We've got a gap to fill with the contractors who wash solar roofs. They own their machines, run them all day and pay for every repair, so whatever wears has to come off on site with hand tools; a new brush shouldn't take more than fifteen minutes. I want a portable washing robot that drives on the panels and is steered by radio. Nothing may be fixed to the roof. It should clean at least 1.4 m per pass at 20 m/min, on slopes up to 15 degrees, for three hours on a charge. It mustn't scratch or crack the glass. Joints between panels are up to 20 mm wide, and neighbours can sit 10 mm out of level.

Water comes through the contractor's own 12 mm hose at up to 6 bar. Reckon on 50 N of hose drag, and 180 N when it snags. The electrics must be IP65. It has to stop by itself before it runs off an array, and one button must cut the drives and hold it on the slope. Roof rules also want a safety line on it, good for 1,000 N. Two people carry it up, so 45 kg at most, though one handle must take the whole weight. The van shelf is 2 m by 600 mm, with 300 mm of height.

We'll build about 200 a year, and I'd like each to cost us under €3,500. We're a small sheet-metal and machining shop: our folding brake stops at 2 m, and there's no money for moulds.

# The design

**What the slope asks**

I size the drive at 36.8 kg, the sum of the pieces, although the design mass is 33 kg. On 15 degrees the weight pulls back with 36.8 x 9.81 x sin 15 = 93 N. Hose drag adds 50 N, brush drag about 13 N and a start at 0.3 m/s2 another 11 N. That is 167 N, or 186 N with a tenth lost in the belts.

Grip is harder to find than power. The bristles may carry up to 26 N, which leaves about 322 N on the running gear. Standing needs a friction of (93 + 50) / 322 = 0.44, climbing 0.48 and starting 0.52. I estimate 0.6 with steering.

**Every bit of contact must drive**

Rails along the rows are ruled out, since nothing may be fixed to the roof. Four wheels with two driven would put about half the weight on the driven pair, and climbing would need a friction near 0.97. Wet glass won't give that. Driving all four takes four motors or a belt between each pair, so I let the belt itself be the tread.

Each side has a 60 mm wide toothed belt, 720 mm long, on axles 216 mm apart. Its soft, grooved tread is bought for a friction of 0.7 on wet glass. Two nylon road wheels back the lower run, and a centre rib keeps the belt in line. The brush hangs in front, so the tracks sit 20 mm forward of the body's middle.

A 36-tooth pulley has a pitch radius of 45.8 mm. Each side must pull 93 N, or 4.3 N m; the gearmotor gives 0.191 x 43 x 0.75 = 6.2 N m. At 70 rpm and 288 mm per turn it runs 20 m/min. Each drive shaft has a bearing on either side of its pulley, so the motor carries no belt load.

**Where the motors and battery go**

The battery lies low under a hatch, in a sealed tub from 62 to 382 mm right of the middle. A track motor with its bell is 254 mm long. Inboard of the right track, whose inner cheek ends at 410 mm, it would run through the tub. Both track motors therefore point outward, and the control box hangs on the left, where the other inboard motor would have been.

**A brush that finds its own height**

The roller is 140 mm across with 1,600 mm of bristle. A fixed roller would take each 10 mm step in its bristles, so I hang it on two arms that can lift it 26 mm. The arms pivot on the axis of the drive's input pulleys, so belt length stays constant as they swing.

A hand screw under a pin on each arm, 50 mm from the pivot, sets the depth. One turn moves the roller 1 x 151.5 / 50 = 3 mm. It can go down 13 mm as bristles wear, to a fixed stop.

A motor inside the roller would avoid the belts, but the tube's bore is 47 mm and the motor is 52 mm. I put a 100 W gearmotor at each end, 3 N m apiece at 250 rpm. Bristle drag is only 13 N x 0.07 m = 0.9 N m, so one would do on paper. The second gives reserve in caked dirt, and if one belt breaks the other still turns the roller.

The roller's tube is 50 x 1.5 mm aluminium. Under its own weight and the sleeve's, 28 N in all, it sags about 0.35 mm, little against the 1 to 4 mm by which the bristles bend. Two cross bolts release it downward, and the worn sleeve slides off after two more screws.

**Frame and skin without a mould**

A moulded cover 1.7 m long needs a tool that 200 a year cannot repay. I use 1.5 mm aluminium sheet, folded and welded, with every fold inside the 2 m brake. Steel is too heavy: about 530 mm of developed width x 1,700 x 1.5 mm weighs 3.6 kg in aluminium and 10.6 kg in steel. Add the hood, hatch and end walls and the machine passes 45 kg.

A welded skin is never quite true, so it carries none of the running gear. Two 20 x 40 mm slotted rails and two 3 mm end plates form the frame. The skin has 1.5 mm of play at each end, and shims at the skirts.

At this volume, plates and covers are laser cut and folded, which asks for one thickness per piece and open bends. Rails and beams are sawn from profile. Shafts, housings and pulleys are turned from bar, with a little milling. All 18 bearings are one stainless size, 15 x 32 x 9 mm, and all four motors use the same type of bell and coupling. That saves money here and spares in the contractor's van.

**Water and hose**

A hose fixed to the body would twist as the robot turns, so it enters through a bought rotary union. The union is screwed to a cross beam between the rails, with the deck clamped in between; a snag of 180 N then pulls on the frame. A 10 mm hose with slack for the arms' swing feeds six flat-fan nozzles, which spray ahead of the brush.

**Stopping**

An ultrasonic sensor looks down ahead of and behind each track. At 0.34 m/s the robot ignores 20 mm of joint, loses 13 mm to delay and brakes in 38 mm: 71 mm in all. The front sensors look 213 mm ahead of the idlers. The rear ones have only 75 mm, so reverse runs at half speed and stops in 36 mm.

The stop button opens the contactor's coil and the supply of both spring-applied track brakes, whatever the controller does. The box holds one control board and two identical driver boards. Every lead plugs in from outside, and looms clip along the rails, clear of the tracks.

**Building and mending it**

The end plates with their brush drives go on the rails first, then the cross beam, control box, track units and battery tub. The skin drops over them, followed by hatch, swivel and handles. Arms, hood, belts and roller come last. Belt cases come off with four screws each, and the control box opens from below.

**Check against the brief**

- Pass width: met, 1,600 mm for the 1,400 asked. Speed: met, 20 m/min.
- Slope: torque met, 4.3 of 6.2 N m. The tread's grip on dirty wet glass is to be tested; it is the main risk, and the safety line must back it up.
- Three hours: to be tested. At the expected mean draw it is 673 Wh / 200 W = 3.4 h, which leaves little for an ageing battery. Below 600 / 673 = 89 % of its capacity the pack misses, so it must grow, or the buyer must agree to replace it at that point; we have yet to ask.
- Joints and steps: 216 mm between the track's axles bridges a 20 mm joint. Clearance over a 10 mm step is met while the robot stands level: the lowest hard parts, the belt cases, are 17 mm up with the brush fully let down. As the nose drops off a step they dip further, and only the bristles lift the arms. Whether worn bristles keep the cases off the glass must be worked out before release. Climbing a 10 mm step is to be tested.
- Glass: scratching and cracking to be tested.
- Hose: 12 mm fitting met; the union is rated at 10 bar. The 180 N snag is missed on 15 degrees: 180 + 93 = 273 N beats the 0.7 x 322 = 225 N of grip, so the robot slides, and the safety line must hold it. On the level, a backward snag 261 mm above the glass gives 47 N m and comes close to tipping the robot, to be tested. A self-closing breakaway coupling at the inlet must let go between the 50 N of drag and (18.3 + 3.4 - 4.9) / 0.261 = 64 N. Above 64 N, a downhill pull and the 4.9 N m of braking beat the 18.3 N m of weight and 3.4 N m from the bristles that hold the rear down when the robot faces down 15 degrees. Braking at 1.5 m/s2 also takes 36.8 x 1.5 = 55 N of grip, which leaves 225 - 93 - 55 = 77 N for the hose. At 6 bar the water alone pushes the halves of an 8 mm bore apart with 0.6 x 50 = 30 N, so the coupling must be pressure-balanced; whether it keeps within these 14 N is to be tested.
- IP65: to be tested on battery bay, control box and motors. The shell is open below.
- Edge stop: to be tested; the calculated distances hold for straight travel. The sensors watch only the tracks' lanes, so the brush ends can overhang an edge. Turns and slanting approaches are still to be calculated; if a track can cross an edge unseen, sensors must be added further out. With plugs all alike, a repair on site could swap front and rear, and the robot would watch the wrong edge. The front sensors therefore have five-pole M8 plugs, keyed differently from the four-pole ones at the rear. Left and right can still be swapped, so either sensor of a pair stops both tracks. A rear sensor's lead in a button's socket leaves the drives dead.
- Stop button: cutting the drives is met. The brakes must hold (93 + 64) / 2 x 0.0458 = 3.6 N m each, up to the pull at which the hose lets go, to be tested.
- Safety line: missed. A fore-and-aft pull puts 250 N of direct shear on each of four M5 screws, and the handle's height adds to it. A sideways pull bends the 200 mm wide, 3 mm shelf under the handle to roughly 52,000 / 300 = 173 MPa, close to yield. Instead of the handle, the line must get its own steel eye, close above the deck and screwed to the frame, so that a taut line runs over the hood and not into the brush. Its place, clear of the hoses and the hatch, and its strength for 1,000 N in every direction must be worked out.
- One handle taking the weight: 360 N, to be tested.
- Mass: met at 33 kg of the 45 allowed, and still at the summed 36.8 kg; to be weighed.
- Van shelf: met, 1,805 x 530 x about 272 mm on 2,000 x 600 x 300.
- Brush change in fifteen minutes: to be tested.
- Wearing parts with hand tools: met, for the bearings by ready-pressed spares. Brush, belts and road wheels come off, but the bearings need a press unless their shaft or pulley is swapped too. We must stock five spares, which cover all 4 x 4 + 2 = 18 bearings: the track's drive shaft with its pulley, the idler pulley with its axle, the brush drive's input shaft and its output shaft, each with its housing, and the tensioner roller. What two bearings trap between them has to come along, and that makes each spare dearer. The arms' acetal bushes, pressed in only 0.08 mm oversize, can be tapped out.
- Roof, radio and shop limits: met. Nothing is fixed to the roof, a 2.4 GHz receiver takes the steering, no piece needs a mould, and the longest fold is 1,705 mm.
- Cost: not costed. Parts and hours for 200 a year have to be priced against the €3,500 before we commit to a batch. The folded skin, stock profiles, single bearing size and shared motor mounts serve it; the second brush motor works against it.
- Belt alignment: the arms rely on the hood's 4 mm end ribs to stay square. I estimate 0.22 degrees of error where the belts allow 0.25, to be tested.

**What comes next**

The model below doesn't have these two changes yet. Both hold up its release, as does the open question of the belt cases' clearance off a step.

1. Size the anchorage and pull-test it.
2. Try the hose release without pressure and at 6 bar.

design.py (build123d, millimetres) builds the pieces and their assembly, and ends with product, the parts list, where each made piece names the folder of its shop programs. Its other words: bodies: what moves as one, the first standing still; joins: how the copies of a body hold; joints: a tree, each at 0 in the pose drawn; stops: copies that meet at the end of a range; couples: gears, screws, belts and cables; rolls: how it runs on the floor; cables: drawn only; order: each copy with the way it comes from, and how far; show: about six seconds of the product at work; along: threaded on before the wire is fixed; yearly: how many are made in a year; spec: the ratings, loads, sizes and flows of such a product; drives: what moves each axis; tools: tool points with their payload. Part 1 of 5:

FILE: design.py
"""Wide-body solar panel washing robot: two tracks under a low shell, a roller brush on two arms, and a spray pipe."""
from functools import cache
from math import acos, asin, atan2, cos, degrees, hypot, pi, radians, sin, sqrt, tan

from build123d import *


# ---------------------------------------------------------------- sizes
SKIN, PLATE = 1.5, 3  # the two sheet thicknesses
PLATE_R = 4  # inside bend radius of the plate and of the hood; other skin bends at its own thickness
PITCH = {3: 0.5, 4: 0.7, 5: 0.8, 6: 1.0, 8: 1.25, 10: 1.0}  # ISO metric; the M10 is fine
CLEAR = {3: 3.4, 4: 4.5, 5: 5.5, 6: 6.6, 8: 9}  # ISO 273 medium
CLINCH_HOLE, STANDOFF_HOLE = {4: 5.4, 5: 6.4, 6: 8.7}, {3: 4.2, 4: 7.1, 5: 7.1}  # for clinch nuts and standoffs; a clinch stud takes a hole of its own diameter
SMA, SMA_NUT = (6.35, 0.706), (8, 2)  # 1/4-36 UNS: diameter, pitch; flats and height of its panel nut
SLIP = 0.04  # what a shaft or spigot is under its bore
# The ring of a bearing that turns is tight (k6 journal; P7 seat, which in aluminium grips up to 80 C); the one that stands slides in (H7 seat, g6 journal)
SEAT_FIT, JOURNAL_FIT, RING_SLIP = 0.025, 0.01, 0.02
LEAD, WELD_GAP = 0.5, 0.4  # lead-in chamfer; what a butt seam stands open
WASHER = {5: (5.3, 10, 1), "nylon": (4.3, 9, 0.8), "thick": (6.4, 17, 3), "wedge": (5.4, 9, 2.2), "sealing": (5.7, 10, 1), "spacer": (5.3, 10, 2.5)}  # bore, outside, thickness

# Shell
WIDTH, DEPTH = 1700, 350
SKIRT_Z, DECK_Z = 50, 140
SHOULDER_H, SHOULDER_R, CREASE_Y = 4, 28, 127
LIP_Z = 135
END_X, UNDER_DECK = WIDTH / 2, DECK_Z - SKIN
SKIRT_SCREW_U, SKIRT_SCREW_Z, SKIRT_HOLE = 60, 59, 7  # either side of each track
TRACK_NOTCH = (72, 96)  # in the front skirt, behind the brush: width, top
WALL_SCREWS, WALL_SHANK = [(62, 60), (62, 114), (114, 130)], (7, 5)  # shoulder screws, on which the end walls float
SHELL_PLAY, SKIRT_PLAY, HANDLE_HOLE = 1.5, 1, 12  # of the welded shell on the frame: at each end, at each skirt, and round the handles' screws
HANDLE_X, HANDLE_SPAN, HANDLE_H, HANDLE_W, HANDLE_T = 817, 150, 52, 26, 17
POWER_AT, STOP_AT, ANTENNA_AT = (-740, -78), (-779, -78), (-121, -64)
POWER_D, STOP_D, ANTENNA_D = 22, 12, SMA[0]

# Hatch
HATCH_X0, HATCH_X1, HATCH_W, HATCH_Z = 37, 389, 252, 145.5
HINGE_X, HINGE_Y, HINGE_Z, HINGE_L = 32.5, 15, 144.5, 56
LEAF_W, LEAF_T, KNUCKLE_D, HINGE_SCREW_X, HINGE_HOLE_U = 30, 2.5, 8, 11, 14  # each leaf has two holes, so far either side of its middle
PIN_D, KNUCKLE_PLAY, HINGE_LUG, HATCH_OPEN = 4, 0.3, (7, 3), 95  # just past upright, a lug on the flap's knuckle lands on the fixed leaf
FLAP_STUD_X = 51  # the flap lies under the hatch
HINGE_ANGLE, HINGE_ANGLE_L, ANGLE_SCREW_U = (30, 20, 3), 60, 22  # under the deck, it leads the hinge's load into the cross beam
LATCH_X, LATCH_L, LATCH_W, LATCH_H, SPINDLE_Y, KEY_BUTTON_Y = 350, 120, 32, 2.5, 36, -28
LEVER_L, LEVER_W, LEVER_TOP, KEY_LAND_L, KEY_BUTTON_D = 55, 16, 3, 30, 12  # the land round the key button carries on the lever's outline
LEVER_T, LEVER_TONGUE, LEVER_HEEL, LEVER_RISE, LATCH_PLAY = 5, 8, 6, 40, 0.4  # the button lets the lever spring up out of its trough by so many degrees
OPENING_X0, OPENING_X1, OPENING_W = 73, 364, 212
GASKET_W, GASKET_H, GASKET_WALL, GASKET_VENT = 8, 10, 1.5, 2  # a hollow D profile, soft enough for one hinge and one cam to squeeze it all round
GASKET_BULGE, GASKET_SUNK = 2, 0.5  # it is drawn as squeezed: so far it bulges on each side, and so deep it lies in the hatch
BRACE_X0, BRACE_X1, BRACE_W, BRACE_H, BRACE_RIM = 88, 336, 202, 16, 14  # keeps the hatch flat on its gasket
TROUGH_W, TROUGH_DEPTH, LATCH_STUD_Y, LATCH_STUD_L, LATCH_BOSS_D = 24, 6, 54, 8, 20
CAM_L, CAM_W, CAM_SQUARE, CAM_ENTRY = 27, 18, 8, 14  # the last: how far the hatch slides to bring the locked cam under its keeper
RAMP_L, RAMP_ANGLE = 7, 30  # under the keeper: the cam's tip rides down it and draws the hatch 4 mm onto its gasket
KEEPER_W, KEEPER_T, KEEPER_L, KEEPER_Z = 15, 8, 80, 130  # it fills the room up to the deck, so that the cam turns only when the hatch is down
KEEPER_REBATE = (4.5, 5)  # for the tub's seal
PROP_X, PROP_DROP, PROP_L, PROP_W, PROP_NIB = 96, 10.5, 232, 10, 3.8  # folds into the brace

# Swivel
SWIVEL_AT = (-21, -63)
BASE_D, BASE_H, UNION_D, UNION_H, ROTOR_H = 60, 12, 40, 34, 51
OUTLET_Z = 167
UNION_CAP, CAP_SCREW = (42, 7), (5.5, 3)  # the housing's cap, and the heads of the two screws that lock it: diameter, height
BASE_RECESS, UNION_PCD = 2, 28
UNION_SEAT_D, UNION_SEAT_DEPTH = 8, 6.3  # the screws' heads pass the slots' lips and bear on the cross beam's cores
G14 = (13.16, 1.337)  # G1/4 pipe thread: diameter, pitch
UNION_Z = DECK_Z + BASE_H - BASE_RECESS
INLET_ELBOW, HOOD_ELBOW = (12, 26, 28), (10, 19, 24)  # hose, height, reach

# Frame of 20 x 40 slot 6 profile
RAIL_W, RAIL_H, RAIL_Y, RAIL_CORE, RAIL_TAP = 40, 20, 138, 4.2, 14
SLOT_MOUTH, SLOT_LIP, SLOT_W, SLOT_DEPTH = 6.2, 1.8, 11, 6.1
STANDOFF_L = 12
FRAME_X = END_X - SKIN - SHELL_PLAY - STANDOFF_L  # inner face of the end plates
RAIL_GAP = 2 * RAIL_Y - RAIL_W
RAIL_Z, UNDER_RAIL = UNDER_DECK - RAIL_H / 2, UNDER_DECK - RAIL_H
SLOT_YS = (RAIL_Y - RAIL_H / 2, RAIL_Y + RAIL_H / 2)
END_Y, END_Z, SHELF_L, SHELF_W = 171, 51, 44, 200
END_WINDOW_AT, END_WINDOW = (-48, 89), (190, 52)
BEAM_PLAY, BRACKET_L, BRACKET_W, BRACKET_HOLE = 1, 28, 19, 18  # of the cross beam under the swivel

# Edge sensors: one ahead of each track and one behind it, looking down at the glass that it will run on
SENSOR, SENSOR_STUD_U, SENSOR_STUD_L, SENSOR_LEAD = (32, 12, 20), 12, 20, 3  # their faces are level with the skirt's edge
BAR_SCREW_X, BAR_SCREW_U = 560, 12  # the pair of small screws in the rear skirt
SENSOR_BAR, BAR_END = (15, 4), 10  # flat bar behind that skirt
STRIP_W, STRIP_START, STRIP_RUN, STRIP_KNEE, STRIP_Y, STRIP_FOOT = 40, 232, 71, 63, 335, 38  # from the hood round the front of the brush
STRIP_STUD_U, STRIP_STUD_Y = 12, 243  # flush in the hood, under its paint
LEAD_SLOT = (5, 46)  # in which the sensor's lead passes under the spray pipe
RIB_CLIP_Y, RIB_CLIP_ZS, HOOD_CLIP_XS, HOOD_CLIP_Y, LEAD_CLIP_EYE = 201, (75, 117), (540, 660, 780), 268, 5.5

# Bearings, keys and the motor bell that all four drives share
B6002 = (15, 32, 9, 20.4)  # 6002-2RS: bore, outside, width, inner ring
KEY_DEPTH = {4: (2.5, 1.8), 5: (3, 2.3)}  # DIN 6885: in the shaft, in the hub
FLANGE_D, HOUSING_D, FLANGE_PCD, FLANGE_T, SPIGOT_D, SPIGOT_L = 72, 74, 63, 8, 48, 6
BELL_D, BELL_L, BELL_FLANGE, BELL_FLOOR, BELL_WINDOW = 54, 58, 6, 5, 10
MOTOR_D, MOTOR_PILOT, MOTOR_PCD, MOTOR_SHAFT, MOTOR_SHAFT_L = 52, 32, 40, 12, 25
TRACK_MOTOR, BRUSH_MOTOR = (66, 98, 32), (54, 108, 8)  # lengths of gearbox, motor and end cap
COUPLING_D, COUPLING_L, COUPLING_Z, SET_SCREW_ZS = 30, 40, 10, (18, 42)  # from the bell's flange
TAIL_L, TAIL_KEY = 17, (4, 12)  # the shaft end in the coupling; key width and length
COLLAR_D = 20

# Track units
TRACK_X = 455
TRACK_Y = 20  # toward the brush head, whose weight they carry
AXLE_Y, AXLE_Z, TRACK_W = 108, 55, 60
HTD8 = (8, 0.686, 2.45, 3.38, 0.15)  # HTD 8M: pitch, pitch line offset, tooth radius and height, groove play
TRACK_TEETH, TRACK_BELT_TEETH, GUIDE_W, GUIDE_H = 36, 90, 10, 6
TREAD_GROOVES, TREAD_GROOVE_W, TREAD_DEPTH = (-12, 12), 3, 3  # lengthwise; with the cross grooves they drain the tread
PULLEY_W, PULLEY_BORE, PULLEY_KEY, PULLEY_HOLES, PULLEY_HOLE_D, PULLEY_PCD = 62, 17, (5, 40), 8, 18, 55
SIDE_U = 42  # inner face of a side plate from the track's middle
SIDE_Z, SIDE_Y, TAB_L, TAB_W, FOOT_H, TAB_SCREW_U = 22, 156, 30, 36, 20, 63
SIDE_REAR, SIDE_FRONT = (30, 50), (22, 34)  # the plate's end beyond each axle, at its lower edge and at the skirt's
SIDE_WINDOW_AT, SIDE_WINDOW = (43, 69), (54, 38)
ROAD_Y, ROAD_D, ROAD_BORE, ROAD_PLAY, ROAD_END_PLAY = 38, 44, 12, 0.25, 1.25  # wet nylon swells by up to 2.5 %
AXLE_PILOT, TENSION_TRAVEL, TENSION_H, TENSION_NOSE, TENSION_TAB_Y, TENSION_TAB = 10, 4, 62, 33, 40, (20, 19)
TENSION_BOLT = (20, 21)  # from the axle, on the diagonal that leaves a key room beside the tub
JACK_W, JACK_H, JACK_T, JACK_U, JACK_SCREW_L = 16, 36, 20, 57, 60
SIDE_OUT = SIDE_U + PLATE
BEARING_U = SIDE_U - FLANGE_T
PULLEY_R = TRACK_TEETH * HTD8[0] / pi / 2 - HTD8[1]
ROAD_Z = AXLE_Z - PULLEY_R + HTD8[3] + ROAD_D / 2

# Brush arms and belt cases
PIVOT_Y, ARM_L, ARM_SLOPE, ARM_W, ARM_T = 108, 151.5, 5, 80, 6
NOSE_ANGLE, NOSE_CORNER = 60, 4.5  # the flat top ends in a corner of this radius, and falls at this angle to the round nose
CASE_DEPTH, CASE_SCREWS = 40, [(along, across) for along in (32, 147) for across in (-29, 29)]
ROLLER_D, BRISTLE_L, BRISTLE_ROWS = 140, 1600, 20
ARM_GAP, ARM_LIFT, ARM_SINK = 3, 10, 5  # the arms swing clear of the shell: degrees up over a step, and down as the bristles wear
STOP_R, PIN_FOOT, STOP_PIN_D, STOP_PIN_L, STOP_PLAY = 50, (14, 8), 10, 41, 0.5  # a pin on each arm reaches through a slot in the end plate
DEPTH_X, DEPTH_SCREW_L, KNOB, DEPTH_TAB = 820.5, 35, (24, 5), (25, 29)  # the pin rests on a knurled screw, which stands in a tab of that plate
JOURNAL_D, BUSH_D, BUSH_FLANGE, BUSH_PLAY, BUSH_FIT, ARM_END_PLAY = 40, 44, (47, 1.5), 0.2, 0.08, 1
HTD5 = (5, 0.57, 1.45, 2.06, 0.12)  # HTD 5M
BRUSH_TEETH, BRUSH_BELT_TEETH, BRUSH_BELT_W, BRUSH_BELT_BACK = 24, 87, 15, 1.5
BRUSH_PULLEY_W, BRUSH_BORE, BRUSH_FLANGE_D, BRUSH_SEAT_X, BRUSH_KEY = 19, 15, 44, 865, (5, 14)
TENSIONER_AT, TENSIONER_D, TENSIONER_W = (75, -10.4), 40, 18  # under the slack strand, and larger than the pulleys
ECCENTRIC_STEP, ECCENTRIC_L, ECCENTRIC_FOOT, ECCENTRIC_FLATS, THROW = 18, 24.5, 7, 19, 2.5  # takes belts from 433 to 437 long
ROLLER_FLANGE_D, ROLLER_FLANGE_T, ROLLER_PCD, ROLLER_SPIGOT, ROLLER_BOSS_D, STUB_SPACER_L, STUB_END_PLAY = 68, 10, 57, 44, 42, 6, 0.3
CORE_D, CORE_WALL, CORE_X, PLUG_L, GLUE_GAP = 50, 1.5, 812, 20, 0.2
FORK_D, FORK_L, FORK_FLATS, FORK_SLOT, FORK_FLOOR, CROSS_BOLT_X = 49, 17, 26, 10, 2, 822  # a fork at each end of the roller takes a stub shaft's blade
BLADE_D, BLADE_PLAY, BLADE_SLOT_L, ROLLER_END_PLAY = 25, 0.15, 12, 2
SLEEVE_D, SLEEVE_FLATS, SLEEVE_SCREW_X, SLEEVE_GROWTH, SLEEVE_THREAD = 60, 58, 806, 10, 12  # screwed at the left end only: the hub grows by 8 mm in 40 K
CIRCLIP, BORE_CIRCLIP = (14.3, 1.1), (33.7, 1.3)  # grooves to DIN 471 for a 15 mm shaft, and to DIN 472 for a 32 mm bore
ARM_IN = END_X + ARM_GAP
ARM_OUT = ARM_IN + ARM_T
ROLLER_Y, ROLLER_Z = PIVOT_Y + ARM_L * cos(radians(ARM_SLOPE)), ROLLER_D / 2
PIVOT_Z = ROLLER_Z + ARM_L * sin(radians(ARM_SLOPE))
BRUSH_PULLEY_X = BRUSH_SEAT_X + SKIN
BRUSH_END_X = BRUSH_PULLEY_X + BRUSH_PULLEY_W

# Hood and spray pipe
HOOD_Z, HOOD_TOP, HOOD_REAR, HOOD_FRONT = 163, (228, 284), (40, 63), (35, 28)  # the top facet: from y, to y; the rear and front ones: angle, length
RIB_PROUD = 0.5  # the rib stands proud of the sheet, and the corner weld fills the step
RIB_LEG, RIB_GAP = (186, 49), 1.5  # its rear edge and foot; its gap round the roller housing
RIB_T, RIB_SCREWS = 4, [(along, 29) for along in (85, 118)]  # screwed along the arm's top edge, the rib holds the arm square against the belt and the stop pin
PIPE_W, PIPE_BORE, PIPE_DOWN, PIPE_PLAY, NOZZLES, NOZZLE_PITCH, NOZZLE_LIFT = 14, 7, 15, 0.7, 6, 270, 3

# Battery bay
TUB_X0, TUB_X1, TUB_Z, TUB_SCREW_XS = 62, 382, 52, (110, 300)
TUB_W = RAIL_GAP - 2 * WASHER["spacer"][2]  # it drops in freely; the spacers follow
TUB_SEAL_T, TUB_GAP, PAD_T = 5, 3.3, 3  # the seal is squeezed by 34 %
TUB_SEAL_LAP = 4  # so far it reaches past the tub's wall, inward and outward; along the rails, as far as these
TUB_TOP = UNDER_DECK - TUB_GAP
BATTERY_X, BATTERY, GRIP_X, GRIP = 250, (220, 170, 66), 55, (20, 110, 5)  # the pack has two webbing grips
STRAP_W, STRAP_T, LOOP_Y, LOOP_SPAN, LOOP_BAR, LOOP_H = 25, 1.5, 93, 44, 4, 9
FUSE_AT, FUSE_SPAN, PLUG_Y, PLUG_Z = (96, 57), 52, -50, 100
GLAND_Y, GLAND_Z, GLAND, FEED_D = -75, 72, (20, 24, 28, 9), 10.5  # thread, flats, height, length of thread; the round 2 x 4 mm2 cable that it seals on
BATTERY_Z = TUB_Z + SKIN + PAD_T

# Control box: it hangs with its lid down, so that the boards are changed from below
BOX_X, BOX_L, BOX_W, BOX_H, BOX_RIM = -213, 300, 190, 62, 18
HANGER_XS, HANGER_W, HANGER_Y, HANGER_STUD_Y = (-90, 90), 20, 138, 80
LID_SCREWS = [(x, y * (BOX_W / 2 + 10)) for y in (-1, 1) for x in (-140, 0, 140)] + [(x * (BOX_L / 2 + 10), 0) for x in (-1, 1)]
LID_GASKET_T, LID_STANDOFF = 4, 4  # the lid stops on its standoffs, with the gasket squeezed by 37 %
BOARD_T, BOARD_STANDOFF, BOARD_EDGE = 1.6, 8, 5
CONTROL_X, CONTROL_SIZE, DRIVER_XS, DRIVER_SIZE = -233, (100, 130), (-323, -143), (70, 130)
CONTACTOR_AT, GROUND_AT, RECEIVER_AT, CONTROL_FUSE_AT = (-89, 30), (-94, -27), (-87, 75), (-87, -72)
CONTACTOR_SPAN, GROUND_SPAN, FOOT_T = 44, 32, 4
CONTACTOR_STUDS, COIL_PLUG = [(8, -7), (8, 8)], (-8, 5)  # line and load
BOX_TOP = UNDER_RAIL - PLATE
BOX_ROOF, BOARD_Z, RIM_Z = BOX_TOP - SKIN, BOX_TOP - BOARD_STANDOFF, BOX_TOP - BOX_H
BRIDGE_AT, THERMAL_PAD = (2, -34), (30, 20, 7.5)  # the pad leads the track bridge's heat into the box's roof, and is squeezed by 13 %
# Plugs as seen from below, on the boards' parts side
CONTROL_PLUGS = {"rear left sensor": (33, -54), "power button": (11, -54), "stop button": (-11, -54), "rear right sensor": (-33, -54),
                 "front left sensor": (22, 54), "front right sensor": (-22, 54), "left driver": (42, -12), "right driver": (-42, -12),
                 "supply": (-42, -36), "coil": (-42, 12), "receiver": (-42, 32)}
JST_PITCH = {"PH": 2, "XH": 2.5, "VH": 3.96}  # keyed headers for 2, 3 and 10 A
# Only plugs with the same pin-out share both series and pin count
CONTROL_SERIES = {"supply": "VH", "coil": "PH", "receiver": "PH", **{name: "XH" for name in CONTROL_PLUGS if name.endswith(("sensor", "button"))}}
DRIVER_PLUGS = {"track": (0, -54), "brush": (0, 54), "supply": (0, 14), "signal": (0, -12)}
SUPPLY_POLES = 7.2  # between the poles of an XT60 socket
CONNECTORS = {"Track": (12, 15, 36), "Brush": (12, 15, 36), "Signal": (8, 11, 28), "Front sensor": (8, 11, 28), "Supply": (20, 25, 38), "Antenna": (SMA[0], 9, 16)}  # in the box's walls: thread, flats, length of the plug
SOCKET_IN, SOCKET_OUT, PLUG_GRIP = 10, 12, 8  # a socket's length inside and outside the wall, and how much of it the plug takes
SUPPLY_ELBOW = 26  # the supply plug is angled, so far from its mouth
LOOM_Y, LOOM_EYE, LOOM_Z, CLIP_XS = 164.5, (10, 16), 118, (-680, -535, -376, -60, 160, 376, 535, 680)  # beside each rail, clipped on both sides of each track and 10 clear of it
LANES = {"low": (0, -6), "motor": (0, -0.8), "inner": (-2, 4.3), "outer": (2.1, 4.2)}  # where the leads lie in a clip's eye


# ---------------------------------------------------------------- sketches
def outline(points):
    """A closed outline through (x, y) or (x, y, corner radius)."""
    corners = []
    for k, point in enumerate(points):
        here = Vector(point[:2])
        back, on = ((Vector(points[i % len(points)][:2]) - here).normalized() for i in (k - 1, k + 1))
        radius, half = point[2] if len(point) > 2 else 0, radians(back.get_angle(on)) / 2
        corners.append((here + back * radius / tan(half), here + (back + on).normalized() * radius * (1 / sin(half) - 1), here + on * radius / tan(half)) if radius else (here,))
    with BuildSketch() as sketch:
        with BuildLine():
            for corner, following in zip(corners, corners[1:] + corners[:1]):
                if len(corner) == 3:
                    ThreePointArc(*corner)
                if (following[0] - corner[-1]).length > 1e-6:
                    Line(corner[-1], following[0])
        make_face()
    face = sketch.sketch.face()
    return face if face.normal_at().Z > 0 else -face


def inside(points, t):
    """The other face of a sheet, t to the right of a line through (x, y) or (x, y, radius)."""
    ways = [(Vector(b[:2]) - Vector(a[:2])).normalized() for a, b in zip(points, points[1:])]
    result = []
    for point, a, b in zip(points, ways[:1] + ways, ways + ways[-1:]):
        moved = Vector(point[:2]) + Vector(a.Y + b.Y, -a.X - b.X) * t / (1 + a.dot(b))
        result.append((moved.X, moved.Y, *[radius + (t if a.cross(b).Z > 0 else -t) for radius in point[2:]]))
    return result


def folded(points, t):
    """The section of a folded sheet."""
    return outline(points + inside(points, t)[::-1])


def flange(t, r, height, rim=0):
    """A flange that leaves a sheet at x = 0 and stands up to the height, with a rim outward if one is given."""
    top = [(r, height, r + t), (r + t + rim, height)] if rim else [(r, height)]
    return folded([(0, t), (r, t, r), *top], t)


def chamfered(points):
    """(radius, z) or (radius, z, chamfer) as plain points."""
    result = []
    for k, point in enumerate(points):
        for other in (points[k - 1], points[(k + 1) % len(points)]) if len(point) > 2 else ():
            share = point[2] / hypot(other[0] - point[0], other[1] - point[1])
            result.append((point[0] + (other[0] - point[0]) * share, point[1] + (other[1] - point[1]) * share))
        result += [point] * (len(point) == 2)
    return result


def half_section(points):
    return Plane.XZ * outline(chamfered(points))


def square_pattern(pcd):
    return [(a * pcd / sqrt(8), b * pcd / sqrt(8)) for a in (-1, 1) for b in (-1, 1)]


def drill_depth(d, depth):
    return depth + 3 * PITCH[d]


@cache
def tapped_hole(d, depth):
    """The room of a blind thread that goes down from z = 0."""
    core, deep = (d - PITCH[d]) / 2, drill_depth(d, depth)
    with BuildPart() as hole:
        revolve(half_section([(0, 0), (d / 2, 0), (d / 2, -depth), (core, -depth), (core, -deep), (0, -deep - 0.6 * core)]))
    return hole.part


def keyseat(shaft_d, key, z):
    """The floor of a keyseat on the +x side of a shaft."""
    with BuildSketch(Plane.YZ.offset(shaft_d / 2 - KEY_DEPTH[key[0]][0])) as sketch:
        with Locations((0, z)):
            SlotOverall(key[1], key[0], rotation=90)
    return sketch.sketch


def keyway(bore, width):
    with BuildSketch() as sketch:
        Rectangle(bore / 2 + KEY_DEPTH[width][1], width, align=(Align.MIN, Align.CENTER))
    return sketch.sketch


def at(x, y, z, way=(0, 0, 1), across=None):
    """A place whose z points along the way."""
    return Plane((x, y, z), x_dir=across or ((0, 0, 1) if abs(way[2]) < 0.5 else (1, 0, 0)), z_dir=way).location


def hung(x, y, z):
    """A place upside down, turned over about y."""
    return Pos(x, y, z) * Rot(0, 180, 0)


def on_arm(along, across=0, lift=0):
    """y and z of a point of the arms."""
    c, s = cos(radians(ARM_SLOPE - lift)), sin(radians(ARM_SLOPE - lift))
    return PIVOT_Y + along * c + across * s, PIVOT_Z - along * s + across * c


# ---------------------------------------------------------------- shell and hatch
SHOULDER_TOP = DECK_Z + SHOULDER_H
SHOULDER_LINE = [(-DEPTH / 2, SKIRT_Z), (-DEPTH / 2, SHOULDER_TOP, SHOULDER_R), (-CREASE_Y, SHOULDER_TOP, 2 * SKIN), (-CREASE_Y, LIP_Z)]
SKIRT_XS = [side * TRACK_X + u for side in (-1, 1) for u in (-SKIRT_SCREW_U, SKIRT_SCREW_U)]
BAR_SCREW_XS = [side * BAR_SCREW_X + u for side in (-1, 1) for u in (-BAR_SCREW_U, BAR_SCREW_U)]
HANDLE_FEET = [(side * HANDLE_X, y * HANDLE_SPAN / 2) for side in (-1, 1) for y in (-1, 1)]
UNION_SCREWS = [(SWIVEL_AT[0] + x, SWIVEL_AT[1] + y) for x, y in square_pattern(UNION_PCD)]
HINGE_SCREWS, FLAP_STUDS = ([(x, HINGE_Y + side * HINGE_HOLE_U) for side in (-1, 1)] for x in (HINGE_SCREW_X, FLAP_STUD_X))
LATCH_STUDS = [(LATCH_X, side * LATCH_STUD_Y) for side in (-1, 1)]
OPENING_X, OPENING_L = (OPENING_X0 + OPENING_X1) / 2, OPENING_X1 - OPENING_X0


def make_deck():
    with BuildPart() as deck:
        with BuildSketch(Plane.XY.offset(UNDER_DECK)):
            Rectangle(WIDTH, 2 * CREASE_Y)
            with Locations((OPENING_X, 0)):
                RectangleRounded(OPENING_L, OPENING_W, 6, mode=Mode.SUBTRACT)
            for spots, d in ((HANDLE_FEET, HANDLE_HOLE), (UNION_SCREWS + HINGE_SCREWS, CLEAR[4]), ([POWER_AT], POWER_D + 0.4), ([STOP_AT], STOP_D + 0.4), ([ANTENNA_AT], ANTENNA_D + 0.4)):
                with Locations(*spots):
                    Circle(d / 2, mode=Mode.SUBTRACT)
        extrude(amount=SKIN)
    return deck.part


def shoulder_blank():
    """The shell's rounded edge and skirt. The deck is welded to its lip, which hangs in the rail's upper slot."""
    with BuildPart() as shoulder:
        extrude(Plane.YZ * folded(SHOULDER_LINE, SKIN), END_X, both=True)
        with Locations(*[at(x, -DEPTH / 2, SKIRT_SCREW_Z, (0, -1, 0)) for x in SKIRT_XS]):
            Hole(SKIRT_HOLE / 2, SKIN)
    return shoulder.part


def make_shoulder():
    """The rear one."""
    with BuildPart() as shoulder:
        add(shoulder_blank())
        with Locations(*[at(x, -DEPTH / 2, SKIRT_SCREW_Z, (0, -1, 0)) for x in BAR_SCREW_XS]):
            Hole(CLEAR[3] / 2, SKIN)
    return shoulder.part


def make_front_shoulder():
    wide, top = TRACK_NOTCH
    with BuildPart() as shoulder:
        add(shoulder_blank())
        with BuildSketch(Plane.XZ.offset(DEPTH / 2)):
            with Locations((-TRACK_X, SKIRT_Z), (TRACK_X, SKIRT_Z)):
                RectangleRounded(wide, 2 * (top - SKIRT_Z), 6)
        extrude(amount=2 * SKIN, both=True, mode=Mode.SUBTRACT)
    return shoulder.part


def make_end_wall():
    half = inside(SHOULDER_LINE, SKIN)[:-1] + [(-CREASE_Y - SKIN, LIP_Z - 0.5), (0.5 - CREASE_Y, LIP_Z - 0.5), (0.5 - CREASE_Y, UNDER_DECK)]
    with BuildPart() as wall:
        extrude(Plane.YZ * outline(half + [(-y, *rest) for y, *rest in half[::-1]]), SKIN / 2, both=True)
        with BuildSketch(Plane.YZ):
            # The shell drops over the pivot housing and the stop pin; the belt case hides the slots
            for (y, z), width in (((PIVOT_Y, PIVOT_Z), BUSH_FLANGE[0] + 3), (on_arm(STOP_R, lift=ARM_LIFT), PIN_FOOT[0] + 4)):
                with Locations((y, z - ARM_W / 2)):
                    SlotCenterToCenter(ARM_W, width, rotation=90)
            with Locations(*WALL_SCREWS):
                Circle(WALL_SHANK[0] / 2 + 1)
        extrude(amount=SKIN, both=True, mode=Mode.SUBTRACT)
    return wall.part


def make_hatch():
    with BuildPart() as hatch:
        with BuildSketch():
            with Locations(((HATCH_X0 + HATCH_X1) / 2, 0)):
                RectangleRounded(HATCH_X1 - HATCH_X0, HATCH_W, 3)
            with Locations((LATCH_X, (SPINDLE_Y + KEY_BUTTON_Y) / 2)):
                SlotCenterToCenter(SPINDLE_Y - KEY_BUTTON_Y, TROUGH_W + LATCH_PLAY, rotation=90, mode=Mode.SUBTRACT)
            for spots, d in ((LATCH_STUDS, CLEAR[4]), (FLAP_STUDS, 4)):
                with Locations(*spots):
                    Circle(d / 2, mode=Mode.SUBTRACT)
        extrude(amount=SKIN)
    return hatch.part


def make_hatch_brace():
    """A flanged frame under the hatch."""
    with BuildPart() as brace:
        add(tray(BRACE_X1 - BRACE_X0, BRACE_W, BRACE_H))
        with BuildSketch():
            RectangleRounded(BRACE_X1 - BRACE_X0 - 2 * BRACE_RIM, BRACE_W - 2 * BRACE_RIM, 10)
        extrude(amount=SKIN, mode=Mode.SUBTRACT)
        with Locations(at((BRACE_X0 + BRACE_X1) / 2 - PROP_X, -BRACE_W / 2, PROP_DROP, (0, -1, 0))):
            Hole(CLEAR[4] / 2, 2 * SKIN)
        with Locations(((BRACE_X1 - BRACE_X0 - SKIN) / 2, -BRACE_W / 2, BRACE_H)):  # the prop swings through this notch
            Box(SKIN, 14, BRACE_H, mode=Mode.SUBTRACT)
    return brace.part


def make_hatch_prop():
    """Swung down, it stands on the tub's floor against the rear strap loop; folded, its nib lies on the brace. Origin on its pivot."""
    with BuildPart() as prop:
        with BuildSketch():
            with Locations((PROP_L / 2, 0)):
                SlotCenterToCenter(PROP_L, PROP_W)
            with Locations((PROP_L - 2 * PROP_W, PROP_NIB)):
                RectangleRounded(PROP_W, PROP_W, 2)
            Circle(2.15, mode=Mode.SUBTRACT)
        extrude(amount=PLATE)
    return prop.part


BEAM_FACE = SWIVEL_AT[0] + RAIL_W / 2
# On the hinge bracket, as (point, way in, diameter): for the screws into the cross beam, and for the clinch nuts of the hinge's screws
ANGLE_HOLES = [((0, RAIL_H / 2, side * ANGLE_SCREW_U), (1, 0, 0), CLEAR[5]) for side in (-1, 1)] + [((HINGE_SCREW_X - BEAM_FACE, 0, side * HINGE_HOLE_U), (0, 1, 0), CLINCH_HOLE[4]) for side in (-1, 1)]


def make_hinge_bracket():
    """A length of angle: its long leg lies under the deck, its short one on the cross beam."""
    wide, high, wall = HINGE_ANGLE
    with BuildPart() as bracket:
        extrude(outline([(0, 0), (wide, 0), (wide, wall), (wall, wall), (wall, high), (0, high)]), HINGE_ANGLE_L / 2, both=True)
        for point, way, d in ANGLE_HOLES:
            with Locations(at(*point, way)):
                Hole(d / 2, wall)
    return bracket.part


def make_latch_cam():
    with BuildPart() as cam:
        with BuildSketch():
            with Locations(((CAM_L - CAM_W / 2) / 2, 0)):
                SlotOverall(CAM_L + CAM_W / 2, CAM_W)
            Rectangle(CAM_SQUARE + 0.2, CAM_SQUARE + 0.2, mode=Mode.SUBTRACT)
        extrude(amount=PLATE)
    return cam.part


def make_latch_keeper():
    """Its +x face is welded to the tub's wall; the cam comes in from -x, underneath."""
    x, y, (wide, deep) = KEEPER_W / 2, KEEPER_T / 2, KEEPER_REBATE
    with BuildPart() as keeper:
        extrude(outline([(-x, RAMP_L * tan(radians(RAMP_ANGLE)) - y), (RAMP_L - x, -y), (x, -y), (x, y - deep), (x - wide, y - deep), (x - wide, y), (-x, y)]), KEEPER_L / 2, both=True)
    return keeper.part


SWIVEL_BASE = [(5, 0), (BASE_D / 2, 0, LEAD), (BASE_D / 2, BASE_H, 1), (UNION_D / 2 + 0.1, BASE_H, LEAD), (UNION_D / 2 + 0.1, BASE_H - BASE_RECESS), (5, BASE_H - BASE_RECESS)]


def make_swivel_base():
    with BuildPart() as base:
        revolve(half_section(SWIVEL_BASE))
        with Locations(*square_pattern(UNION_PCD)):
            Hole(CLEAR[4] / 2)
    return base.part


# ---------------------------------------------------------------- frame
@cache
def rail_section():
    half = RAIL_H / 2
    slot = [(SLOT_MOUTH / 2, 0), (SLOT_MOUTH / 2, SLOT_LIP), (SLOT_W / 2, SLOT_LIP), (SLOT_W / 2, 3.5, 0.5), (2.9, SLOT_DEPTH, 0.5)]
    void = [(2.8, 8.2, 0.5), (2.8, 6.2, 0.5), (6.1, 2.9, 0.5)]
    void += [(x, -y, r) for x, y, r in void[::-1]]
    with BuildSketch() as section:
        RectangleRounded(RAIL_W, RAIL_H, 1.5)
        with Locations(*[Pos(x * half, y * half) * Rot(0, 0, 90 + 90 * y) for x in (-1, 1) for y in (-1, 1)], *[Pos(x * RAIL_W / 2, 0) * Rot(0, 0, 90 * x) for x in (-1, 1)]):
            add(outline(slot + [(-x, *rest) for x, *rest in slot[::-1]]), mode=Mode.SUBTRACT)
        add(outline(void + [(-x, -y, r) for x, y, r in void]), mode=Mode.SUBTRACT)
        with Locations((-half, 0), (half, 0)):
            Circle(RAIL_CORE / 2, mode=Mode.SUBTRACT)
    return section.sketch


def tapped_profile(half_length):
    with BuildPart() as profile:
        extrude(rail_section(), half_length, both=True)
        with Locations(*[(x * RAIL_H / 2, 0, z * half_length) for x in (-1, 1) for z in (-1, 1)]):
            Hole(2.5, RAIL_TAP)
    return profile.part


def make_rail():
    return tapped_profile(FRAME_X)


def make_track_beam():
    return tapped_profile(SIDE_U)


BEAM_HALF = (RAIL_GAP - BEAM_PLAY) / 2
BEAM_HOLES = [(x, SWIVEL_AT[1] + z) for x, z in square_pattern(UNION_PCD)]


def make_cross_beam():
    """Takes the hose's pull from the swivel into the rails."""
    with BuildPart() as beam:
        extrude(rail_section(), BEAM_HALF, both=True)
        with Locations(*[at(x, RAIL_H / 2, z, (0, 1, 0)) for x, z in BEAM_HOLES]):
            CounterBoreHole(CLEAR[4] / 2, UNION_SEAT_D / 2, UNION_SEAT_DEPTH)
    return beam.part


DEPTH_Y, DEPTH_TIP = on_arm(STOP_R)[0], on_arm(STOP_R)[1] - STOP_PIN_D / 2


def make_right_end_plate():
    """Closes the frame and carries a brush drive. Its shelf takes the handle, its tab the depth screw. Origin on its inner face."""
    bend, top, over = PLATE_R + PLATE, UNDER_DECK - 1, degrees(STOP_PLAY / STOP_R)
    tab, root = END_Y - DEPTH_TAB[0], END_Z + bend
    front = [(tab - PLATE, END_Z, 2), (tab - PLATE, root + 2, 1), (tab, root + 2, 1), (tab, root), (END_Y, root)]
    half = [(END_Y, top - 17, 4), (END_Y - 14, top, 4),
            (CREASE_Y + 4, top, 1), (CREASE_Y + 4, LIP_Z - 0.5, 1), (CREASE_Y - 2, LIP_Z - 0.5, 1), (CREASE_Y - 2, top, 1),
            (SHELF_W / 2 + PLATE, top, 2), (SHELF_W / 2 + PLATE, UNDER_DECK - bend - 2, 1), (SHELF_W / 2, UNDER_DECK - bend - 2, 1), (SHELF_W / 2, UNDER_DECK - bend)]
    with BuildPart() as plate:
        with BuildSketch(Plane.YZ):
            add(outline(front + half + [(-y, *rest) for y, *rest in half[::-1]] + [(-END_Y, END_Z, 4)]))
            with Locations(END_WINDOW_AT):
                SlotOverall(*END_WINDOW, mode=Mode.SUBTRACT)
            with BuildLine():  # the slot's upper end stops the arm's pin; its lower end keeps the roller's hub and the belt case off the glass
                swing = CenterArc((PIVOT_Y, PIVOT_Z), STOP_R, over - ARM_SLOPE - ARM_SINK, ARM_SINK + ARM_LIFT - 2 * over)
            SlotArc(swing, STOP_PIN_D + 2 * STOP_PLAY, mode=Mode.SUBTRACT)
            with Locations((PIVOT_Y, PIVOT_Z)):
                Circle(SPIGOT_D / 2 + 0.1, mode=Mode.SUBTRACT)
                with Locations(*square_pattern(FLANGE_PCD)):
                    Circle(CLEAR[5] / 2, mode=Mode.SUBTRACT)
            for spots, d in (([(side * y, RAIL_Z) for side in (-1, 1) for y in SLOT_YS], CLEAR[5]), (WALL_SCREWS, STANDOFF_HOLE[5])):
                with Locations(*spots):
                    Circle(d / 2, mode=Mode.SUBTRACT)
        extrude(amount=PLATE)
        extrude(at(PLATE, 0, UNDER_DECK - bend, (0, -1, 0)) * flange(PLATE, PLATE_R, SHELF_L), SHELF_W / 2, both=True)
        with Locations(*[(x - FRAME_X, y, UNDER_DECK) for x, y in HANDLE_FEET[2:]]):
            Hole(CLEAR[8] / 2, bend)
        extrude(at(PLATE, END_Y - DEPTH_TAB[0] / 2, root, (0, 1, 0), (0, 0, -1)) * flange(PLATE, PLATE_R, DEPTH_TAB[1]), DEPTH_TAB[0] / 2, both=True)
        with Locations((DEPTH_X - FRAME_X, DEPTH_Y, END_Z + PLATE)):
            Hole(CLINCH_HOLE[6] / 2, PLATE)
    return plate.part


def make_left_end_plate():
    with BuildPart() as plate:
        add(make_right_end_plate())
        mirror(about=Plane.YZ, mode=Mode.REPLACE)
    return plate.part


# Along the bar, outward from the track's middle
BAR_ENDS = (-SKIRT_SCREW_U - BAR_END, BAR_SCREW_X + BAR_SCREW_U + BAR_END - TRACK_X)
BAR_HOLES = [(side * u, d) for u, d in ((SKIRT_SCREW_U, SKIRT_HOLE), (SENSOR_STUD_U, 3)) for side in (-1, 1)]
BAR_TAPS = [BAR_SCREW_X + side * BAR_SCREW_U - TRACK_X for side in (-1, 1)]


def make_rear_sensor_bracket():
    """A flat bar between the rear skirt and a track unit's feet, with two holes for the sensor's studs. Turned over, it fits the other side."""
    with BuildPart() as bracket:
        with BuildSketch(Plane.XY.offset(BAR_ENDS[0])):
            Rectangle(*SENSOR_BAR)
        extrude(amount=BAR_ENDS[1] - BAR_ENDS[0])
        for u, d in BAR_HOLES + [(u, 3) for u in BAR_TAPS]:
            with Locations(at(0, 0, u, (0, 1, 0))):
                Hole(d / 2)
    return bracket.part


# ---------------------------------------------------------------- belts and pulleys
def pitch_radius(htd, teeth):
    return teeth * htd[0] / pi / 2


@cache
def pulley_bar(htd, teeth):
    """The section of toothed bar, with a groove on +x."""
    _, offset, radius, height, play = htd
    outside = pitch_radius(htd, teeth) - offset
    with BuildSketch() as section:
        Circle(outside)
        with PolarLocations(outside - height + radius, teeth):
            Circle(radius + play, mode=Mode.SUBTRACT)
        fillet([v for v in section.vertices() if abs(hypot(v.X, v.Y) - outside) < 1e-4], 0.4)
    return section.sketch


def belt_run(wheels):
    """Clockwise over wheels (y, z, pitch radius; negative on the belt's back): for each the angles at which the belt meets and leaves it."""
    leaves = [atan2(b[1] - a[1], b[0] - a[0]) + acos((a[2] - b[2]) / hypot(b[0] - a[0], b[1] - a[1])) for a, b in zip(wheels, wheels[1:] + wheels[:1])]
    return [(wheel, meet, meet - (meet - leave) % (2 * pi) if wheel[2] > 0 else meet + (leave - meet) % (2 * pi)) for wheel, meet, leave in zip(wheels, leaves[-1:] + leaves, leaves)]


def on_wheel(wheel, angle, out=0.0):
    return Vector(wheel[0] + (wheel[2] + out) * cos(angle), wheel[1] + (wheel[2] + out) * sin(angle))


def belt_loop(wheels, out):
    """All within the line that runs so far outside the pitch line."""
    run = belt_run(wheels)
    with BuildSketch() as loop:
        with BuildLine():
            for (wheel, meet, leave), (following, arrive, _) in zip(run, run[1:] + run[:1]):
                ThreePointArc(*[on_wheel(wheel, angle, out) for angle in (meet, (meet + leave) / 2, leave)])
                Line(on_wheel(wheel, leave, out), on_wheel(following, arrive, out))
        make_face()
    return loop.sketch


def belt_stations(wheels, count, out):
    """Places at even steps along the belt, from the top of the first wheel; their x points outward."""
    run, legs = belt_run(wheels), []
    for (wheel, meet, leave), (following, arrive, _) in zip(run, run[1:] + run[:1]):
        legs += [(wheel[2] * (meet - leave), wheel, meet, True), ((on_wheel(following, arrive) - on_wheel(wheel, leave)).length, wheel, leave, False)]
    length, stations = sum(leg[0] for leg in legs), []
    for k in range(count):
        far = (legs[0][0] - wheels[0][2] * ((pi / 2 - run[0][2] + pi) % (2 * pi) - pi) + k * length / count) % length
        for long, wheel, angle, curved in legs:
            if far <= long + 1e-9:
                break
            far -= long
        angle -= curved * far / wheel[2]
        stations.append(Pos(on_wheel(wheel, angle, out) + Vector(sin(angle), -cos(angle)) * far * (not curved)) * Rot(0, 0, degrees(angle)))
    return stations


def belt_section(wheels, htd, teeth, back):
    _, offset, radius, height, _ = htd
    with BuildSketch() as section:
        add(belt_loop(wheels, back - offset))
        add(belt_loop(wheels, -offset), mode=Mode.SUBTRACT)
        with Locations(*belt_stations(wheels, teeth, radius - height - offset)):
            Circle(radius)
    return section.sketch


TRACK_WHEELS = [(y, 0, pitch_radius(HTD8, TRACK_TEETH)) for y in (-AXLE_Y, AXLE_Y)]
BRUSH_WHEELS = [*[(y, 0, pitch_radius(HTD5, BRUSH_TEETH)) for y in (0, ARM_L)], (*TENSIONER_AT, HTD5[1] - BRUSH_BELT_BACK - TENSIONER_D / 2)]


# ---------------------------------------------------------------- track units
DRIVE_AXIS, IDLER_AXIS, BEAM_AXIS = ((TRACK_Y + k * AXLE_Y, AXLE_Z) for k in (-1, 1, 0))
ROAD_AXES = [(TRACK_Y + k * ROAD_Y, ROAD_Z) for k in (-1, 1)]
BEAM_SCREWS = [(TRACK_Y, AXLE_Z + k * RAIL_H / 2) for k in (-1, 1)]
TENSION_BOLTS = [(IDLER_AXIS[0] + k * TENSION_BOLT[0], AXLE_Z + k * TENSION_BOLT[1]) for k in (-1, 1)]
FOOT_Y = {1: DEPTH / 2 - SKIN - SKIRT_PLAY, -1: DEPTH / 2 - SKIN - SKIRT_PLAY - SENSOR_BAR[1]}  # front and rear


def make_side_plate():
    """A cross member of the frame and the right-hand cheek of a track unit. Origin on its inner face."""
    bend = PLATE_R + PLATE
    top, tab = UNDER_RAIL - bend, SIDE_Y - TAB_W

    def plate_end(side, low, high):
        axle, foot = AXLE_Y + side * TRACK_Y, FOOT_Y[side] - bend
        points = [(axle + low, SIDE_Z, 10), (axle + high, SKIRT_Z, 4), (foot, SKIRT_Z), (foot, SKIRT_Z + FOOT_H), (SIDE_Y, SKIRT_Z + FOOT_H, 4), (SIDE_Y, top), (tab, top), (tab, top - 14, 6)]
        return [(side * y, *rest) for y, *rest in points[::side]]

    with BuildPart() as plate:
        with BuildSketch(Plane.YZ):
            add(outline(plate_end(1, *SIDE_FRONT) + plate_end(-1, *SIDE_REAR)))
            with Locations(DRIVE_AXIS):
                Circle(SPIGOT_D / 2 + 0.1, mode=Mode.SUBTRACT)
                with Locations(*square_pattern(FLANGE_PCD)):
                    Circle(CLEAR[5] / 2, mode=Mode.SUBTRACT)
            with Locations(IDLER_AXIS):
                SlotCenterToCenter(2 * TENSION_TRAVEL, COLLAR_D + 2, mode=Mode.SUBTRACT)
            for spots, d in ((BEAM_SCREWS, CLEAR[5]), (TENSION_BOLTS, CLINCH_HOLE[5]), (ROAD_AXES, CLEAR[6])):
                with Locations(*spots):
                    Circle(d / 2, mode=Mode.SUBTRACT)
            with Locations(*[(TRACK_Y + side * SIDE_WINDOW_AT[0], SIDE_WINDOW_AT[1]) for side in (-1, 1)]):
                RectangleRounded(*SIDE_WINDOW, 8, mode=Mode.SUBTRACT)
        extrude(amount=PLATE)
        for side in (-1, 1):
            extrude(at(0, side * RAIL_Y, top, (0, 1, 0)) * flange(PLATE, PLATE_R, TAB_L), TAB_W / 2, both=True)
            extrude(at(0, side * (FOOT_Y[side] - bend), SKIRT_Z + FOOT_H / 2, (0, 0, -side), (0, side, 0)) * flange(PLATE, PLATE_R, TAB_L), FOOT_H / 2, both=True)
        with Locations(*[(TAB_SCREW_U - SIDE_U, side * y, UNDER_RAIL) for side in (-1, 1) for y in SLOT_YS]):
            Hole(CLEAR[5] / 2, bend)
        with Locations(at(SKIRT_SCREW_U - SIDE_U, 0, SKIRT_SCREW_Z, (0, 1, 0))):
            Hole(CLINCH_HOLE[5] / 2)
    return plate.part


def make_opposite_side_plate():
    """The same blank, folded the other way."""
    with BuildPart() as plate:
        add(make_side_plate())
        mirror(about=Plane.YZ, mode=Mode.REPLACE)
    return plate.part

def make_tension_plate():
    """Carries one end of the idler axle; the jacking screw bears on its tab. Origin on the axle."""
    root = TENSION_TAB_Y + PLATE_R + PLATE - AXLE_Y
    half = [(root, TENSION_TAB[0] / 2), (root + 8, TENSION_TAB[0] / 2, 6), (3 - TENSION_NOSE, TENSION_H / 2, 6), (TENSION_NOSE, TENSION_H / 2, 6)]
    with BuildPart() as plate:
        with BuildSketch(Plane.YZ):
            add(outline(half + [(y, -z, *rest) for y, z, *rest in half[::-1]]))
            Circle(AXLE_PILOT / 2 + 0.1, mode=Mode.SUBTRACT)
            with GridLocations(2 * TENSION_BOLT[0], 2 * TENSION_BOLT[1], 2, 2):  # two serve on each cheek
                SlotCenterToCenter(2 * TENSION_TRAVEL, CLEAR[5], mode=Mode.SUBTRACT)
        extrude(amount=PLATE)
        extrude(at(0, root, 0, (0, 0, 1), (0, -1, 0)) * flange(PLATE, PLATE_R, TENSION_TAB[1]), TENSION_TAB[0] / 2, both=True)
    return plate.part


def make_jack_block():
    with BuildPart() as block:
        Box(JACK_H, JACK_W, JACK_T, align=(Align.CENTER, Align.CENTER, Align.MIN))
        with Locations((-RAIL_H / 2, 0), (RAIL_H / 2, 0)):
            Hole(CLEAR[5] / 2)
        with Locations(at(0, 0, JACK_U - SIDE_OUT, (0, 1, 0))):
            Hole(3)
    return block.part


TIGHT_SEAT, EASY_SEAT, SEAT_SHOULDER = (B6002[1] - SEAT_FIT) / 2, (B6002[1] + RING_SLIP) / 2, B6002[1] / 2 - 2  # radii
BEARING_HOUSING = [(EASY_SEAT, -FLANGE_T, LEAD), (HOUSING_D / 2, -FLANGE_T, LEAD), (HOUSING_D / 2, 0, LEAD), ((SPIGOT_D - SLIP) / 2, 0), ((SPIGOT_D - SLIP) / 2, SPIGOT_L, LEAD),
                   (SEAT_SHOULDER, SPIGOT_L, LEAD), (SEAT_SHOULDER, B6002[2] - FLANGE_T), (EASY_SEAT, B6002[2] - FLANGE_T)]


def make_bearing_housing():
    with BuildPart() as housing:
        revolve(half_section(BEARING_HOUSING))
        with Locations(*square_pattern(FLANGE_PCD)):
            Hole(2.5)
    return housing.part


MOTOR_BELL = [(SPIGOT_D / 2, 0, LEAD), (FLANGE_D / 2, 0, LEAD), (FLANGE_D / 2, BELL_FLANGE, LEAD), (BELL_D / 2, BELL_FLANGE), (BELL_D / 2, BELL_L, LEAD),
              (MOTOR_PILOT / 2, BELL_L, LEAD), (MOTOR_PILOT / 2, BELL_L - BELL_FLOOR), (SPIGOT_D / 2, BELL_L - BELL_FLOOR)]


def make_motor_bell():
    with BuildPart() as bell:
        revolve(half_section(MOTOR_BELL))
        with Locations(*square_pattern(FLANGE_PCD)):
            Hole(CLEAR[5] / 2)
        with Locations(*square_pattern(MOTOR_PCD)):
            Hole(CLEAR[4] / 2)
        with Locations(*[at(-BELL_D / 2, 0, z, (-1, 0, 0)) for z in SET_SCREW_ZS]):  # reach the coupling's set screws, and drain the bell
            Hole(BELL_WINDOW / 2, BELL_WINDOW)
    return bell.part


TAIL_R, JOURNAL_R, EASY_JOURNAL = (MOTOR_SHAFT - SLIP) / 2, (B6002[0] + JOURNAL_FIT) / 2, (B6002[0] - RING_SLIP) / 2
DRIVE_TAIL = SIDE_OUT + COUPLING_Z
DRIVE_SHAFT = [(0, -BEARING_U - B6002[2] - 1), (JOURNAL_R, -BEARING_U - B6002[2] - 1, LEAD), (JOURNAL_R, -BEARING_U), (COLLAR_D / 2, -BEARING_U), (COLLAR_D / 2, -PULLEY_W / 2),
               ((PULLEY_BORE - SLIP) / 2, -PULLEY_W / 2), ((PULLEY_BORE - SLIP) / 2, BEARING_U, 0.3), (JOURNAL_R, BEARING_U), (JOURNAL_R, DRIVE_TAIL, LEAD), (TAIL_R, DRIVE_TAIL),
               (TAIL_R, DRIVE_TAIL + TAIL_L, LEAD), (0, DRIVE_TAIL + TAIL_L)]
DRIVE_KEYSEATS = [(PULLEY_BORE, PULLEY_KEY, 0), (MOTOR_SHAFT, TAIL_KEY, DRIVE_TAIL + TAIL_L / 2)]


def make_drive_shaft():
    with BuildPart() as shaft:
        revolve(half_section(DRIVE_SHAFT))
        for one in DRIVE_KEYSEATS:
            extrude(keyseat(*one), COLLAR_D, mode=Mode.SUBTRACT)
    return shaft.part


def guide_groove(radius, depth):
    """Points of the groove in which the track's guide rib runs."""
    return [(radius, -GUIDE_W / 2 - 0.5), (radius - depth, -GUIDE_W / 2 - 0.5), (radius - depth, GUIDE_W / 2 + 0.5), (radius, GUIDE_W / 2 + 0.5)]


PULLEY_RIM_LINE = [(PULLEY_R + 1, -PULLEY_W / 2), *guide_groove(PULLEY_R + 1, GUIDE_H + 1.5), (PULLEY_R + 1, PULLEY_W / 2)]
DRIVE_PULLEY = [(PULLEY_BORE / 2, -PULLEY_W / 2, LEAD), *PULLEY_RIM_LINE, (COLLAR_D / 2 + 4, PULLEY_W / 2), (COLLAR_D / 2 + 4, BEARING_U - 1), (COLLAR_D / 2, BEARING_U - 1), (COLLAR_D / 2, BEARING_U), (PULLEY_BORE / 2, BEARING_U, 0.3)]
IDLER_SEAT = PULLEY_W / 2 - B6002[2]
IDLER_PULLEY = [(TIGHT_SEAT, -PULLEY_W / 2, LEAD), *PULLEY_RIM_LINE, (TIGHT_SEAT, PULLEY_W / 2, LEAD), (TIGHT_SEAT, IDLER_SEAT), (SEAT_SHOULDER, IDLER_SEAT), (SEAT_SHOULDER, -IDLER_SEAT), (TIGHT_SEAT, -IDLER_SEAT)]
LIGHTENING_HOLES = [tuple(place.position)[:2] for place in PolarLocations(PULLEY_PCD / 2, PULLEY_HOLES)]


def track_pulley(profile):
    """Turned from solid toothed bar, and drilled to save weight."""
    with BuildPart() as pulley:
        extrude(pulley_bar(HTD8, TRACK_TEETH), PULLEY_W, both=True)
        revolve(half_section(profile), mode=Mode.INTERSECT)
        with Locations(*LIGHTENING_HOLES):
            Hole(PULLEY_HOLE_D / 2)
    return pulley.part


def make_drive_pulley():
    with BuildPart() as pulley:
        add(track_pulley(DRIVE_PULLEY))
        extrude(keyway(PULLEY_BORE, PULLEY_KEY[0]), PULLEY_W, both=True, mode=Mode.SUBTRACT)
    return pulley.part


def make_idler_pulley():
    return track_pulley(IDLER_PULLEY)


def both_ends(half):
    """A solid round piece that is alike at both ends, from the points of its upper half."""
    return [(r, -z, *rest) for r, z, *rest in half[::-1]] + half


AXLE_END = SIDE_OUT + PLATE - 0.5
IDLER_AXLE = both_ends([(COLLAR_D / 2 - 0.5, IDLER_SEAT), (EASY_JOURNAL, IDLER_SEAT), (EASY_JOURNAL, SIDE_OUT, LEAD), (AXLE_PILOT / 2, SIDE_OUT), (AXLE_PILOT / 2, AXLE_END, 0.3), (0, AXLE_END)])
ROAD_PIN = both_ends([((ROAD_BORE - ROAD_PLAY) / 2, SIDE_U, LEAD), (0, SIDE_U)])
END_THREAD = 15


def tapped_shaft(points, d):
    with BuildPart() as shaft:
        revolve(half_section(points))
        with Locations(at(0, 0, points[0][1], (0, 0, -1)), at(0, 0, points[-1][1])):
            add(tapped_hole(d, END_THREAD), mode=Mode.SUBTRACT)
    return shaft.part


def make_idler_axle():
    return tapped_shaft(IDLER_AXLE, 6)


def make_road_pin():
    return tapped_shaft(ROAD_PIN, 6)


def ring(bore, outside, length, chamfer=0.3):
    return [(bore / 2, 0, chamfer), (outside / 2, 0, chamfer), (outside / 2, length, chamfer), (bore / 2, length, chamfer)]


def turned(points):
    with BuildPart() as piece:
        revolve(half_section(points))
    return piece.part


IDLER_SPACER = ring(B6002[0] + 0.1, COLLAR_D, SIDE_OUT - PULLEY_W / 2)
ROAD_HALF = [(ROAD_D / 2, TRACK_W / 2, 1), (COLLAR_D / 2, TRACK_W / 2), (COLLAR_D / 2, SIDE_U - ROAD_END_PLAY, LEAD), (ROAD_BORE / 2, SIDE_U - ROAD_END_PLAY, LEAD)]
ROAD_WHEEL = both_ends(ROAD_HALF)[:4] + guide_groove(ROAD_D / 2, GUIDE_H - 2) + ROAD_HALF


def make_idler_spacer():
    return turned(IDLER_SPACER)


def make_road_wheel():
    return turned(ROAD_WHEEL)


# ---------------------------------------------------------------- brush drive
HOUSING_X = FRAME_X + PLATE
PIVOT_END, PIVOT_SHOULDER = ARM_OUT + ARM_END_PLAY - HOUSING_X, ARM_IN - BUSH_FLANGE[1] - ARM_END_PLAY - HOUSING_X
PIVOT_HOUSING = [(EASY_SEAT, -SPIGOT_L, LEAD), ((SPIGOT_D - SLIP) / 2, -SPIGOT_L, LEAD), ((SPIGOT_D - SLIP) / 2, 0), (HOUSING_D / 2, 0, LEAD), (HOUSING_D / 2, FLANGE_T, LEAD),
                 (BUSH_FLANGE[0] / 2, FLANGE_T), (BUSH_FLANGE[0] / 2, PIVOT_SHOULDER, LEAD), ((JOURNAL_D - BUSH_PLAY) / 2, PIVOT_SHOULDER), ((JOURNAL_D - BUSH_PLAY) / 2, PIVOT_END, LEAD),
                 (EASY_SEAT, PIVOT_END, LEAD), (EASY_SEAT, PIVOT_END - B6002[2]), (SEAT_SHOULDER, PIVOT_END - B6002[2]), (SEAT_SHOULDER, B6002[2] - SPIGOT_L), (EASY_SEAT, B6002[2] - SPIGOT_L)]
PIVOT_BUSH = [(JOURNAL_D / 2, -BUSH_FLANGE[1], LEAD), (BUSH_FLANGE[0] / 2, -BUSH_FLANGE[1]), (BUSH_FLANGE[0] / 2, 0), ((BUSH_D + BUSH_FIT) / 2, 0), ((BUSH_D + BUSH_FIT) / 2, ARM_T, LEAD), (JOURNAL_D / 2, ARM_T)]
STOP_PIN = [(0, 0), (PIN_FOOT[0] / 2, 0, LEAD), (PIN_FOOT[0] / 2, PIN_FOOT[1], LEAD), (STOP_PIN_D / 2, PIN_FOOT[1]), (STOP_PIN_D / 2, STOP_PIN_L, 1), (0, STOP_PIN_L)]


def make_pivot_housing():
    """Carries the jackshaft inside and the arm outside."""
    with BuildPart() as housing:
        revolve(half_section(PIVOT_HOUSING))
        with Locations(*square_pattern(FLANGE_PCD)):
            Hole(2.5)
    return housing.part


def make_pivot_bush():
    return turned(PIVOT_BUSH)


def make_stop_pin():
    with BuildPart() as pin:
        revolve(half_section(STOP_PIN))
        with Locations(at(0, 0, 0, (0, 0, -1))):
            add(tapped_hole(6, END_THREAD), mode=Mode.SUBTRACT)
    return pin.part


# The jackshaft and the stub shaft have their origin on the shoulder behind the pulley.
PULLEY_SEAT_L = SKIN + BRUSH_PULLEY_W - 0.5
PULLEY_SEAT = [((BRUSH_BORE - SLIP) / 2, 0), ((BRUSH_BORE - SLIP) / 2, PULLEY_SEAT_L, LEAD), (0, PULLEY_SEAT_L)]
PULLEY_KEYSEAT = (BRUSH_BORE, BRUSH_KEY, SKIN + BRUSH_PULLEY_W / 2)
JACK_TAIL, JACK_CLIP, JACK_COLLAR = FRAME_X - COUPLING_Z - BRUSH_SEAT_X, HOUSING_X - SPIGOT_L - BRUSH_SEAT_X, HOUSING_X + PIVOT_END - BRUSH_SEAT_X
